We want a pedestal base for our dining tables, sold flat-packed to people who put it together at home with a screwdriver and some glue. Buyers of our four-legged frames complain about legs between their knees, so this one stands in the middle. It's a cheap product, about 3,000 a year. It should look light, not like a cupboard under the table, with no bare screw heads in sight when you stand beside it. Keep the base under 30 kg.

It takes either of our tops, 1200 × 800 or 1600 × 900 mm, weighing up to 40 kg with the glass. Their underside sits 770 mm above the floor, like the rest of the range, and the base mustn't show past the small one. Tops come undrilled, with fourteen 4 × 25 countersunk screws (8 mm heads) that go in from below, 12 mm deep at most. The small top seats two a side; the large one adds a seat at each end. Every place needs a space 500 wide and 300 deep, free down to the floor. Besides the top, it carries 35 kg spread over the table, and whatever holds the top shouldn't sag more than 3 mm. With a 40 kg large top on, leaning with 500 N on the middle of any side, or 300 N on a corner, shouldn't tip it. It mustn't wobble when shoved. It lives indoors and gets wiped with a damp cloth; floors get mopped, so keep anything that swells or rusts at least 3 mm up.

We're an ordinary furniture factory: panel saws, moulders, CNC routers, boring machines, presses, edge banding and a spray line. We buy in solid wood, plywood, chipboard, MDF, steel tube and all the usual fittings.

The designer's answer:

**Where the floor is free**

The seats draw the plan. Under the small top, the side places take everything more than 100 mm from the long centreline, except a narrow zone between neighbours. The end places of the large top take everything beyond 500 mm from the centre. What remains is a cross: a wide, thin piece across the table and a narrow one along it.

The load is the top's 400 N plus the people's share. I rate that at 400 N, a little over the 35 kg asked, so 800 N in all.

**Why a column alone is not enough**

A hollow column across the table, 570 × 90 mm, fits between the sitters. On its own it fails twice. Its glides reach only 43 mm along the table, so about 36 N on the end of a large top tips it (636 × 43 / 757, even at the finished base's weight). The board under the top would also overhang it by 515 mm. As a plain 15 mm cantilever strip under 800 N spread over the board, that sags about 15 mm (modulus 2,500 MPa).

So each broad face of the column gets a wing along the table: a floor rail with uprights on it. The uprights are 60 mm wide, which cuts the overhang to 265 mm. The same sum then gives about 1 mm.

A solid fin 25 mm thick could replace the uprights. It would resist racking well and need fewer screws. It would also add about 4.1 kg, offer a bearing only 25 mm wide, and look like the cupboard we were told to avoid. Four slats a wing, 25 mm thick with 59 mm gaps, keep the view open.

**One board material, two thicknesses**

Every board is MDF, painted white. It has no grain to show through paint, its rounded edges need no banding, and it hardly moves with the seasons, so wide panels can be fixed all round. Chipboard would need banding on every edge of the slats.

The column and the sub-top, the board that carries the dining top, are 15 mm. Rails, slats and link blocks are 25 mm. Making the side panels and sub-top 25 mm as well would add about 10 kg and break the 30 kg limit. The dining top's screws also settle the sub-top: 25 mm of screw less 15 mm of board leaves 10 mm in the top.

**Carrying the weight on board ends**

The sub-top bears directly on the column and the slats; screws only keep the joints closed. The column is 751 mm high, and a 25 mm rail with a 726 mm slat makes the same. All slats are cut at one stop, because a long one would lift the sub-top off its neighbours.

The rail spans from the column to a glide 419 mm out. If half of the 800 N fell on one wing, 100 N a slat, the rail would see 20.4 N·m. With the 9 mm countersinks taken out at full depth, the section modulus is 43 × 25² / 6 = 4,480 mm³, so the stress is 4.6 MPa. MDF breaks at around 20 MPa. Leaning with 500 N on the end of a large top can put about 840 N on the outer slat (500 × 800 / 474), but that stands only 10.5 mm past the glide's centre, so it bends the rail less.

**Stopping wobble**

Two side panels and two closing strips make a closed tube, which resists twisting and a push across the table. Along the table, the rail, slats, sub-top and column form a frame. A link block, 165 mm square, ties the middle of the inner slat to the column. It leaves 280 mm of free slat above and below instead of 726 mm.

**Joints a buyer can make**

Glued 8 × 25 dowels locate the column's boards, the link blocks and the sub-top. Sockets are 16 mm deep in edges and 11 mm in faces, 2 mm more in total than the dowel, so the boards meet first. Every screw that cuts its thread in MDF has a pilot, because board edges split without one.

The rail meets the column end-on, and dragging the table pulls at that joint. Its two screws therefore run into nylon barrel nuts, each with 16 mm of board between it and the rail's end. The pocket's floor sets the nut at screw height.

Screw pairs are 32 mm apart in a slat's head and 26 mm in its foot, so a slat does not fit upside down.

Heads stay out of sight: under the rails, inside the column, or beneath the dining top. The twelve on the column's faces get stick-on covers. The sub-top's own screw heads lie 0.5 mm below its surface, so the dining top sits flat.

**Making seventeen boards, 3,000 times**

- Side panels and sub-top are trimmed and rounded on the router, painted, then drilled from both faces. The side panels' ends are bored in a jig.
- Slats and link blocks are sawn from moulded strip, painted, then bored in jigs. At 24,000 slats a year, rounding the strip beats rounding each piece.
- Closing strips are sawn from plain 15 mm strip, painted and bored.
- Rails are also sawn from moulded strip. All their face holes open downwards, for one router set-up, and they are painted last to seal the holes that face the floor.

Side panels, strips and blocks are symmetrical, so there are no left and right versions. Screws, dowels, nuts, glides and covers are trade fittings.

**Order of assembly**

1. Glue the dowels into the side panels' top edges, the strips and the blocks. Push the nuts into the rails and the glides into the side panels.
2. Build each wing lying flat: four slats screwed to the rail, then the rail's glide, then the block plugged into the inner slat.
3. Plug each wing into its side panel and screw the rail on from the panel's inner face. This must come before the column is closed.
4. Join the two halves with the strips and twelve screws.
5. Lay the sub-top on its four dowels, drive twenty screws, and stick on the covers.

**Check against the brief**

- Mass under 30 kg: met. The boards come to 0.0355 m³, which is 24 kg at 680 kg/m³ and 26.6 kg at 750.
- Underside of the top at 770 mm: met, 4 + 751 + 15.
- Hidden under the small top: met. The sub-top is 1120 × 590 mm, 40 mm inside at the ends and 105 mm at the sides.
- Fourteen screws, 12 mm deep at most: met, 10 mm, all reached from below beside the boards.
- Places 500 × 300 mm: met below the sub-top, for each place by itself. The tightest width is 555 mm, beside the column under the small top. The tightest depth is 313 mm, at the ends of the large top. Under the large top, side and end places overlap by 45 × 100 mm at their corners, so with all six seated the need is missed. Clearing that takes a column at most 300 mm wide, which would tip too easily. Whether sitters may share those corners is a question for the client, still open.
- 35 kg besides the top: met by the sums above, rated 40 kg spread.
- Sag under 3 mm: to be tested. The strip sum gives 1 mm, but the sub-top's corners will go further, and MDF creeps under the top's standing weight. Both have to be worked out before release.
- 500 N on the middle of a side: met. With 636 N of base and top, the ends hold about 900 N (636 × 469 / 331) and the long sides about 1,070 N (636 × 282 / 168).
- 300 N on a corner: not shown. The line between the outer glides passes 263 mm from the centre and the corner lies 536 mm beyond it, so it tips at about 310 N (636 × 263 / 536). That leaves 3% on an assumed board density: either the supplier's lowest density bears it out, or the column and sub-top must be wider. The corner sets the 442 mm rails and the 570 mm column: with both 60 mm shorter it would tip at about 260 N, and with only the column narrower at about 285 N. A seated person weighs far more, so the leaflet must warn against sitting or pushing on a corner.
- No wobble: to be tested.
- Boards 3 mm off the floor: met, 4 mm, as are the screw heads flush under the rails.
- Damp cloth: to be tested on the painted edges.
- No bare screw heads in sight: met.
- Light look: met as far as slats can; the column's broad faces stay solid.
- Home assembly: met for tools, a screwdriver with a cross and a flat bit, and glue. Whether buyers can push in the nuts and glides by hand is to be tested.
- Cheap: not costed.

Two weak spots remain in the assembly. Once the column is closed, only an offset screwdriver through its open foot reaches the rail screws. And the inner slat can be screwed on with its sockets facing outward; the buyer notices at the next step and has to turn it round.

design.py (build123d, millimetres) builds the pieces and their assembly, and ends with product, the parts list, where each made piece names the folder of its shop programs. Its other words: joins: how the copies of a body hold; order: each copy with the way it comes from, and how far; carries: the load of its use; yearly: how many are made in a year; spec: the ratings, loads, sizes and flows of such a product.

FILE: design.py
"""Flat-pack dining table base: a box column, two slatted wings and a drilled sub-top, in painted MDF."""

from build123d import *


# Boards
THIN, THICK = 15, 25
TOP_L, TOP_W = 1120, 590
COLUMN_W, COLUMN_H = 570, 751
STRIP_W = 60
RAIL_L, RAIL_W = 442, 61
SLAT_W, SLAT_L, SLATS = 60, COLUMN_H - THICK, 4
BLOCK = 165
EDGE_R = 1  # on the edges that knees and shoes meet

# Fittings
LONG_D, LONG_L = 4.5, 50  # countersunk chipboard screw
SHORT_D, SHORT_L = 3.5, 40  # countersunk chipboard screw
DOWEL_D, DOWEL_L, DOWEL_OUT = 8, 25, 10  # standard 8 x 25 dowel and how far it stands out of an edge
NUT_D, NUT_H, NUT_BORE = 12, 9, 3.2  # barrel nut for the long screw
NUT_SLOT_W, NUT_SLOT_DEPTH = 1.2, 0.8
NUT_FUNNEL = 5.5  # leads the screw's point into the bore
NUT_RIBS, NUT_RIB_R, NUT_RIB_L, NUT_RIB_BITE = 4, 0.5, 6, 0.15  # keep the nut in its pocket, where a screwdriver still turns it
GLIDE_L, GLIDE_W, GLIDE_H, GLIDE_R = 50, 12, 4, 3
PEG_D, PEG_L, PEG_PITCH = 6, 10, 32
RIBS, RIB_H, RIB_D = 4, 0.4, 6.2  # barbs on the glide's pegs
COVER_D, COVER_T = 10, 0.3  # stick-on cover in the colour of the boards
PLAY = 0.1  # of dowels and the nuts' bodies in their sockets

# Holes
LONG_CLEAR, LONG_PILOT, LONG_SINK = 5, 3, 2 * LONG_D
SHORT_CLEAR, SHORT_PILOT, SHORT_SINK = 4, 2.5, 2 * SHORT_D
LONG_PILOT_DEPTH, SHORT_PILOT_DEPTH = 24, 20  # the screw's point cuts the rest of its way
MOUNT_CLEAR = 5  # for the 4 x 25 countersunk screws of the dining top
TOP_SINK = 8  # countersinks in both faces of the sub-top
HEAD_DROP = (TOP_SINK - SHORT_SINK) / 2  # its screw heads lie under the face that carries the dining top
SINK_ANGLE = 90
FACE_SOCKET, EDGE_SOCKET = 11, 16
PEG_DEPTH, RAIL_BORE_DEPTH = 12, 38
NUT_DEPTH = (THICK + NUT_H) / 2  # the floor sets the nut's bore on the screw's axis

# Places
PAIR = 32  # between the two screws in the head of a slat or the end of a rail
FOOT_PAIR = 26  # closer in a slat's foot, so that it fits only with each pilot at its own screw
COLUMN_SCREW_Y = 160
MOUNT_END_X, MOUNT_MID_X, MOUNT_Y = 528, 224, 224
MOUNT_INNER_X, MOUNT_INNER_Y = 180, 112
COLUMN_DOWEL_Y, COLUMN_GLIDE_Y = 192, 258
STRIP_SCREW_PITCH, BLOCK_DOWEL_PITCH = 300, 96
NUT_X = 22  # from the rail's inner end
COLUMN_X = STRIP_W / 2 + THIN  # outer face of the column
STRIP_Y = (COLUMN_W - THIN) / 2
SLAT_PITCH = (RAIL_L - BLOCK - THICK) / (SLATS - 1)
SLAT_XS = [BLOCK + THICK / 2 + i * SLAT_PITCH for i in range(SLATS)]  # along the rail
RAIL_GLIDE_X = SLAT_XS[-1] - (LONG_SINK + GLIDE_W) / 2  # as far out as leaves the outer slat's screws free
BLOCK_Z = THICK + SLAT_L / 2  # above the column's foot: the middle of the slats
STRIP_SCREW_ZS = [COLUMN_H / 2 + i * STRIP_SCREW_PITCH for i in (-1, 0, 1)]
STRIP_DOWEL_ZS = [(COLUMN_H + i * STRIP_SCREW_PITCH) / 2 for i in (-1, 1)]

UP, DOWN, RIGHT, LEFT = (0, 0, 1), (0, 0, -1), (1, 0, 0), (-1, 0, 0)
ON_FLOOR = (Align.CENTER, Align.CENTER, Align.MIN)
FROM_CORNER = (Align.MIN, Align.CENTER, Align.MIN)


def both(offset, middle=0):
    return [middle - offset, middle + offset]


def spots(normal, xs, ys, zs):
    """A grid of hole mouths on one face, each with its z axis out of the board."""
    return [Plane((x, y, z), z_dir=normal).location for x in xs for y in ys for z in zs]


# Hole patterns, each in the coordinates of its board
SIDE_STRIP_SCREWS = spots(RIGHT, [THIN], both(STRIP_Y), STRIP_SCREW_ZS)
SIDE_BLOCK_SOCKETS = spots(RIGHT, [THIN], [0], both(BLOCK_DOWEL_PITCH / 2, BLOCK_Z))
SIDE_STRIP_SOCKETS = spots(LEFT, [0], both(STRIP_Y), STRIP_DOWEL_ZS)
SIDE_RAIL_SCREWS = spots(LEFT, [0], both(PAIR / 2), [THICK / 2])
SIDE_TOP_SOCKETS = spots(UP, [THIN / 2], both(COLUMN_DOWEL_Y), [COLUMN_H])
SIDE_TOP_PILOTS = spots(UP, [THIN / 2], both(COLUMN_SCREW_Y), [COLUMN_H])
SIDE_PEG_HOLES = spots(DOWN, [THIN / 2], [y for glide in both(COLUMN_GLIDE_Y) for y in both(PEG_PITCH / 2, glide)], [0])

STRIP_PILOTS = spots(LEFT, [-STRIP_W / 2], [0], STRIP_SCREW_ZS) + spots(RIGHT, [STRIP_W / 2], [0], STRIP_SCREW_ZS)
STRIP_SOCKETS = spots(LEFT, [-STRIP_W / 2], [0], STRIP_DOWEL_ZS) + spots(RIGHT, [STRIP_W / 2], [0], STRIP_DOWEL_ZS)

RAIL_SLAT_SCREWS = spots(DOWN, SLAT_XS, both(FOOT_PAIR / 2), [0])
RAIL_NUT_POCKETS = spots(DOWN, [NUT_X], both(PAIR / 2), [0])
RAIL_PEG_HOLES = spots(DOWN, [RAIL_GLIDE_X], both(PEG_PITCH / 2), [0])
RAIL_END_BORES = spots(LEFT, [0], both(PAIR / 2), [THICK / 2])

BLOCK_SOCKETS = spots(LEFT, [0], [0], both(BLOCK_DOWEL_PITCH / 2)) + spots(RIGHT, [BLOCK], [0], both(BLOCK_DOWEL_PITCH / 2))

SLAT_FOOT_PILOTS = spots(DOWN, [0], both(FOOT_PAIR / 2), [0])
SLAT_HEAD_PILOTS = spots(UP, [0], both(PAIR / 2), [SLAT_L])
SLAT_SOCKETS = spots(LEFT, [-THICK / 2], [0], both(BLOCK_DOWEL_PITCH / 2, SLAT_L / 2))

TOP_SCREWS = (spots(UP, sorted(x for along in SLAT_XS for x in both(COLUMN_X + along)), both(PAIR / 2), [THIN])
              + spots(UP, both(COLUMN_X - THIN / 2), both(COLUMN_SCREW_Y), [THIN]))
TOP_SOCKETS = spots(DOWN, both(COLUMN_X - THIN / 2), both(COLUMN_DOWEL_Y), [0])
TOP_MOUNTS = (spots(DOWN, both(MOUNT_END_X), [-MOUNT_Y, 0, MOUNT_Y], [0])
              + spots(DOWN, both(MOUNT_MID_X), both(MOUNT_Y), [0])
              + spots(DOWN, both(MOUNT_INNER_X), both(MOUNT_INNER_Y), [0]))


def make_side_panel():
    """Broad wall of the column; its inner face is x = 0."""
    with BuildPart() as panel:
        Box(THIN, COLUMN_W, COLUMN_H, align=FROM_CORNER)
        fillet(panel.edges().group_by(Axis.X)[-1], EDGE_R)
        with Locations(SIDE_STRIP_SCREWS):
            CounterSinkHole(SHORT_CLEAR / 2, SHORT_SINK / 2, THIN, SINK_ANGLE)
        with Locations(SIDE_RAIL_SCREWS):
            CounterSinkHole(LONG_CLEAR / 2, LONG_SINK / 2, THIN, SINK_ANGLE)
        with Locations(SIDE_STRIP_SOCKETS + SIDE_BLOCK_SOCKETS):
            Hole(DOWEL_D / 2, FACE_SOCKET)
        with Locations(SIDE_TOP_SOCKETS):
            Hole(DOWEL_D / 2, EDGE_SOCKET)
        with Locations(SIDE_TOP_PILOTS):
            Hole(SHORT_PILOT / 2, SHORT_PILOT_DEPTH)
        with Locations(SIDE_PEG_HOLES):
            Hole(PEG_D / 2, PEG_DEPTH)
    return panel.part


def make_closing_strip():
    """Narrow wall of the column; it fits either way up and either way round."""
    with BuildPart() as strip:
        Box(STRIP_W, THIN, COLUMN_H, align=ON_FLOOR)
        with Locations(STRIP_PILOTS):
            Hole(SHORT_PILOT / 2, SHORT_PILOT_DEPTH)
        with Locations(STRIP_SOCKETS):
            Hole(DOWEL_D / 2, EDGE_SOCKET)
    return strip.part


def make_floor_rail():
    """Carries the slats of one wing; the end at x = 0 butts against the column."""
    with BuildPart() as rail:
        Box(RAIL_L, RAIL_W, THICK, align=FROM_CORNER)
        fillet(rail.edges().filter_by(Axis.X) + rail.edges().filter_by(Axis.Z).group_by(Axis.X)[-1], EDGE_R)
        with Locations(RAIL_SLAT_SCREWS):
            CounterSinkHole(LONG_CLEAR / 2, LONG_SINK / 2, THICK, SINK_ANGLE)
        with Locations(RAIL_NUT_POCKETS):
            Hole(NUT_D / 2, NUT_DEPTH)
        with Locations(RAIL_PEG_HOLES):
            Hole(PEG_D / 2, PEG_DEPTH)
        with Locations(RAIL_END_BORES):
            Hole(LONG_CLEAR / 2, RAIL_BORE_DEPTH)
    return rail.part


def make_link_block():
    """Braces the inner slat against the column."""
    with BuildPart() as block:
        Box(BLOCK, THICK, BLOCK, align=(Align.MIN, Align.CENTER, Align.CENTER))
        fillet(block.edges().filter_by(Axis.X), EDGE_R)
        with Locations(BLOCK_SOCKETS):
            Hole(DOWEL_D / 2, EDGE_SOCKET)
    return block.part


def make_slat():
    """Upright of a wing: long screws enter its foot, short screws its head."""
    with BuildPart() as slat:
        Box(THICK, SLAT_W, SLAT_L, align=ON_FLOOR)
        fillet(slat.edges().filter_by(Axis.Z), EDGE_R)
        with Locations(SLAT_FOOT_PILOTS):
            Hole(LONG_PILOT / 2, LONG_PILOT_DEPTH)
        with Locations(SLAT_HEAD_PILOTS):
            Hole(SHORT_PILOT / 2, SHORT_PILOT_DEPTH)
    return slat.part


def make_inner_slat():
    """A slat with two sockets for the link block."""
    with BuildPart() as slat:
        add(make_slat())
        with Locations(SLAT_SOCKETS):
            Hole(DOWEL_D / 2, FACE_SOCKET)
    return slat.part


def make_sub_top():
    """Ties column and slats together; the dining top is screwed to it from below."""
    with BuildPart() as top:
        Box(TOP_L, TOP_W, THIN, align=ON_FLOOR)
        fillet(top.edges() - top.edges().group_by(Axis.Z)[-1], EDGE_R)  # the dining top covers the upper edges
        with Locations(TOP_SCREWS):
            CounterSinkHole(SHORT_CLEAR / 2, TOP_SINK / 2, THIN, SINK_ANGLE)
        with Locations(TOP_MOUNTS):
            CounterSinkHole(MOUNT_CLEAR / 2, TOP_SINK / 2, THIN, SINK_ANGLE)
        with Locations(TOP_SOCKETS):
            Hole(DOWEL_D / 2, FACE_SOCKET)
    return top.part


def make_screw(d, length):
    """Bought countersunk screw with a cross recess; the top of its head is z = 0."""
    with BuildPart() as screw:
        with BuildSketch(Plane.XZ):
            Polygon((0, 0), (0, -length), (0.05 * d, -length), (d / 2, 1.2 * d - length), (d / 2, -d / 2), (d, 0), align=None)
        revolve(axis=Axis.Z)
        with BuildSketch():
            Rectangle(d, d / 4)
            Rectangle(d / 4, d)
        extrude(amount=-d / 3, mode=Mode.SUBTRACT)  # the recess without its taper
    return screw.part


def make_dowel():
    """Bought beech dowel; z = 0 is the joint's face."""
    with BuildPart() as dowel:
        with BuildSketch(Plane.XY.offset(DOWEL_OUT)):
            Circle((DOWEL_D - PLAY) / 2)  # without its glue flutes
        extrude(amount=-DOWEL_L)
        chamfer(dowel.edges().filter_by(GeomType.CIRCLE), DOWEL_D / 10)
    return dowel.part


def make_barrel_nut():
    """Bought nylon nut: the screw forms its thread in the cross bore, and the slot turns it into line."""
    with BuildPart() as nut:
        Cylinder((NUT_D - PLAY) / 2, NUT_H)
        with PolarLocations(NUT_D / 2 + NUT_RIB_BITE - NUT_RIB_R, NUT_RIBS, 180 / NUT_RIBS):
            Cylinder(NUT_RIB_R, NUT_RIB_L)
        with Locations(spots(LEFT, [-NUT_D / 2], [0], [0]) + spots(RIGHT, [NUT_D / 2], [0], [0])):
            CounterSinkHole(NUT_BORE / 2, NUT_FUNNEL / 2, NUT_D / 2, SINK_ANGLE)
        with BuildSketch(Plane.XY.offset(-NUT_H / 2)):
            Rectangle(NUT_D, NUT_SLOT_W)
        extrude(amount=NUT_SLOT_DEPTH, mode=Mode.SUBTRACT)
    return nut.part


def make_glide():
    """Bought floor glide with two barbed pegs; z = 0 bears on the board."""
    rib_l, root_r, crest_r = PEG_L / RIBS, RIB_D / 2 - RIB_H, RIB_D / 2
    with BuildPart() as glide:
        with BuildSketch():
            RectangleRounded(GLIDE_W, GLIDE_L, GLIDE_R)
        extrude(amount=-GLIDE_H)
        fillet(glide.edges().group_by(Axis.Z)[0], GLIDE_H / 4)
        with Locations([(0, y, i * rib_l) for y in both(PEG_PITCH / 2) for i in range(RIBS)]):
            Cylinder(crest_r, rib_l / 2, align=ON_FLOOR)
            with Locations((0, 0, rib_l / 2)):
                Cone(crest_r, root_r, rib_l / 2, align=ON_FLOOR)
    return glide.part


def make_screw_cover():
    """Bought self-adhesive disc."""
    with BuildPart() as cover:
        Cylinder(COVER_D / 2, COVER_T, align=ON_FLOOR)
    return cover.part


def each(places, holes):
    return [place * hole for place in places for hole in holes]


# The base is two like halves, the right one and the same turned half round
HALVES = [Pos(0, 0, GLIDE_H) * Rot(0, 0, angle) for angle in (0, 180)]
SIDES = each(HALVES, [Pos(STRIP_W / 2, 0, 0)])
STRIPS = each(HALVES, [Pos(0, -STRIP_Y, 0)])
RAILS = each(HALVES, [Pos(COLUMN_X, 0, 0)])
BLOCKS = each(RAILS, [Pos(0, 0, BLOCK_Z)])
INNER_SLATS = each(RAILS, [Pos(SLAT_XS[0], 0, THICK)])
PLAIN_SLATS = each(RAILS, [Pos(x, 0, THICK) for x in SLAT_XS[1:]])
TOP = Pos(0, 0, GLIDE_H + COLUMN_H)

if __name__ == "__main__":
    side_panel, closing_strip, floor_rail = make_side_panel(), make_closing_strip(), make_floor_rail()
    link_block, inner_slat, slat, sub_top = make_link_block(), make_inner_slat(), make_slat(), make_sub_top()
    long_screw, short_screw = make_screw(LONG_D, LONG_L), make_screw(SHORT_D, SHORT_L)
    dowel, barrel_nut, glide, screw_cover = make_dowel(), make_barrel_nut(), make_glide(), make_screw_cover()
    assembly = Compound(children=[
        *[place * side_panel for place in SIDES],  # Side panel
        *[place * closing_strip for place in STRIPS],  # Closing strip
        *[place * floor_rail for place in RAILS],  # Floor rail
        *[place * link_block for place in BLOCKS],  # Link block
        *[place * inner_slat for place in INNER_SLATS],  # Inner slat
        *[place * slat for place in PLAIN_SLATS],  # Slat
        TOP * sub_top,  # Sub-top-1
        *[place * long_screw for place in each(SIDES, SIDE_RAIL_SCREWS)],  # Long screw
        *[place * long_screw for place in each(RAILS, RAIL_SLAT_SCREWS)],  # Long screw
        *[place * short_screw for place in each(SIDES, SIDE_STRIP_SCREWS)],  # Short screw
        *[place * short_screw for place in each([TOP * Pos(0, 0, -HEAD_DROP)], TOP_SCREWS)],  # Short screw
        *[place * dowel for place in each(SIDES, SIDE_TOP_SOCKETS)],  # Dowel
        *[place * dowel for place in each(STRIPS, STRIP_SOCKETS)],  # Dowel
        *[place * dowel for place in each(BLOCKS, BLOCK_SOCKETS)],  # Dowel
        *[place * barrel_nut for place in each(RAILS, [Pos(NUT_X, y, THICK / 2) for y in both(PAIR / 2)])],  # Barrel nut
        *[place * glide for place in each(SIDES, [Pos(THIN / 2, y, 0) for y in both(COLUMN_GLIDE_Y)])],  # Glide
        *[place * glide for place in each(RAILS, [Pos(RAIL_GLIDE_X, 0, 0)])],  # Glide
        *[place * screw_cover for place in each(SIDES, SIDE_STRIP_SCREWS)],  # Screw cover
    ])


def copies(name, first, count):
    return [f"{name}-{n}" for n in range(first, first + count)]


def put(names, way, travel=60):
    return {"put": names, "from": way, "travel": travel}


def joined(names, boards, how):
    return [[name, board, how] for name in names for board in boards]


# Joins and order of assembly: each wing is built lying flat and drawn to its side panel; the two halves then stand and close the column
joins, sub_assemblies, column_screws, covers = [], [], [], []
for i, (outward, inward) in enumerate([(RIGHT, LEFT), (LEFT, RIGHT)]):
    n, other = i + 1, 2 - i
    side, strip, rail, block, inner = (f"{name}-{n}" for name in ("Side panel", "Closing strip", "Floor rail", "Link block", "Inner slat"))
    top_dowels, side_glides, rail_glide = copies("Dowel", 1 + 2 * i, 2), copies("Glide", 1 + 2 * i, 2), copies("Glide", 5 + i, 1)
    strip_far, strip_near = copies("Dowel", 5 + 4 * i, 2), copies("Dowel", 7 + 4 * i, 2)
    block_in, block_out = copies("Dowel", 13 + 4 * i, 2), copies("Dowel", 15 + 4 * i, 2)
    nuts, side_covers = copies("Barrel nut", 1 + 2 * i, 2), copies("Screw cover", 1 + 6 * i, 6)
    joins += (joined(top_dowels, [side, "Sub-top-1"], "glue")
              + joined(strip_far, [strip, f"Side panel-{other}"], "glue") + joined(strip_near, [strip, side], "glue")
              + joined(block_in, [block, side], "glue") + joined(block_out, [block, inner], "glue")
              + joined(nuts, [rail], "press")
              + joined(side_glides, [side], "press") + joined(rail_glide, [rail], "press")
              + joined(side_covers, [side], "glue"))  # self-adhesive, on the board and the screw's head
    sub_assemblies += [
        {"group": f"block {n}", "steps": [{"put": [block]}, put(block_in, inward), put(block_out, outward)]},
        {"group": f"wing {n}", "steps": [{"put": [rail]}, put(nuts, DOWN), put([inner, *copies("Slat", 1 + 3 * i, 3)], UP),
                                         put(copies("Long screw", 5 + 8 * i, 8), DOWN), put(rail_glide, DOWN), put([f"@block {n}"], inward)]},
        {"group": f"half {n}", "steps": [{"put": [side]}, put(top_dowels, UP), put(side_glides, DOWN),
                                         put([f"@wing {n}"], outward), put(copies("Long screw", 1 + 2 * i, 2), inward)]},
        {"group": f"strip {n}", "steps": [{"put": [strip]}, put(strip_far, inward), put(strip_near, outward)]}]
    column_screws += [put(copies("Short screw", 1 + 6 * i, 6), outward)]
    covers += [put(side_covers, outward)]

RATED_LOAD = 400  # newtons, spread over the table
DINING_TOP_LOAD = 400  # newtons: the largest dining top with its glass, sold separately

# Kind of board and colour
BOARD = {"material": "MDF", "finish": "white paint"}
product = {
    "name": "Dining table base",
    "yearly": 3000,
    "pieces": {
        "Side panel": {"folder": "side_panel", **BOARD},
        "Closing strip": {"folder": "closing_strip", **BOARD},
        "Floor rail": {"folder": "floor_rail", **BOARD},
        "Link block": {"folder": "link_block", **BOARD},
        "Inner slat": {"folder": "inner_slat", **BOARD},
        "Slat": {"folder": "slat", **BOARD},
        "Sub-top": {"folder": "sub_top", **BOARD},
        "Long screw": {"bought": f"WOOD {LONG_D}x{LONG_L}"},
        "Short screw": {"bought": f"WOOD {SHORT_D}x{SHORT_L}"},
        "Dowel": {"bought": f"fluted beech dowel {DOWEL_D} x {DOWEL_L}", "material": "beech", "finish": "beech"},
        "Barrel nut": {"bought": f"ribbed nylon barrel nut {NUT_D} x {NUT_H} for chipboard screws", "material": "PA6", "finish": "white plastic"},
        "Glide": {"bought": f"push-in furniture glide {GLIDE_L} x {GLIDE_W} x {GLIDE_H}, barbed pegs {RIB_D} for holes of {PEG_D}",
                  "material": "HDPE", "finish": "white plastic"},
        "Screw cover": {"bought": f"self-adhesive screw cover {COVER_D}", "material": "PVC", "finish": "white plastic"},
    },
    "joins": joins,
    "order": [*sub_assemblies, {"put": ["@half 1"]}, put(["@strip 1"], LEFT), put(["@strip 2"], LEFT), put(["@half 2"], LEFT),
              *column_screws, put(["Sub-top-1"], UP), put(copies("Short screw", 13, len(TOP_SCREWS)), UP), *covers],
    "carries": [{"on": ["Sub-top-1"], "newtons": RATED_LOAD + DINING_TOP_LOAD}],
    "spec": {"size": [TOP_L, TOP_W, GLIDE_H + COLUMN_H + THIN], "grams": 24000},
}
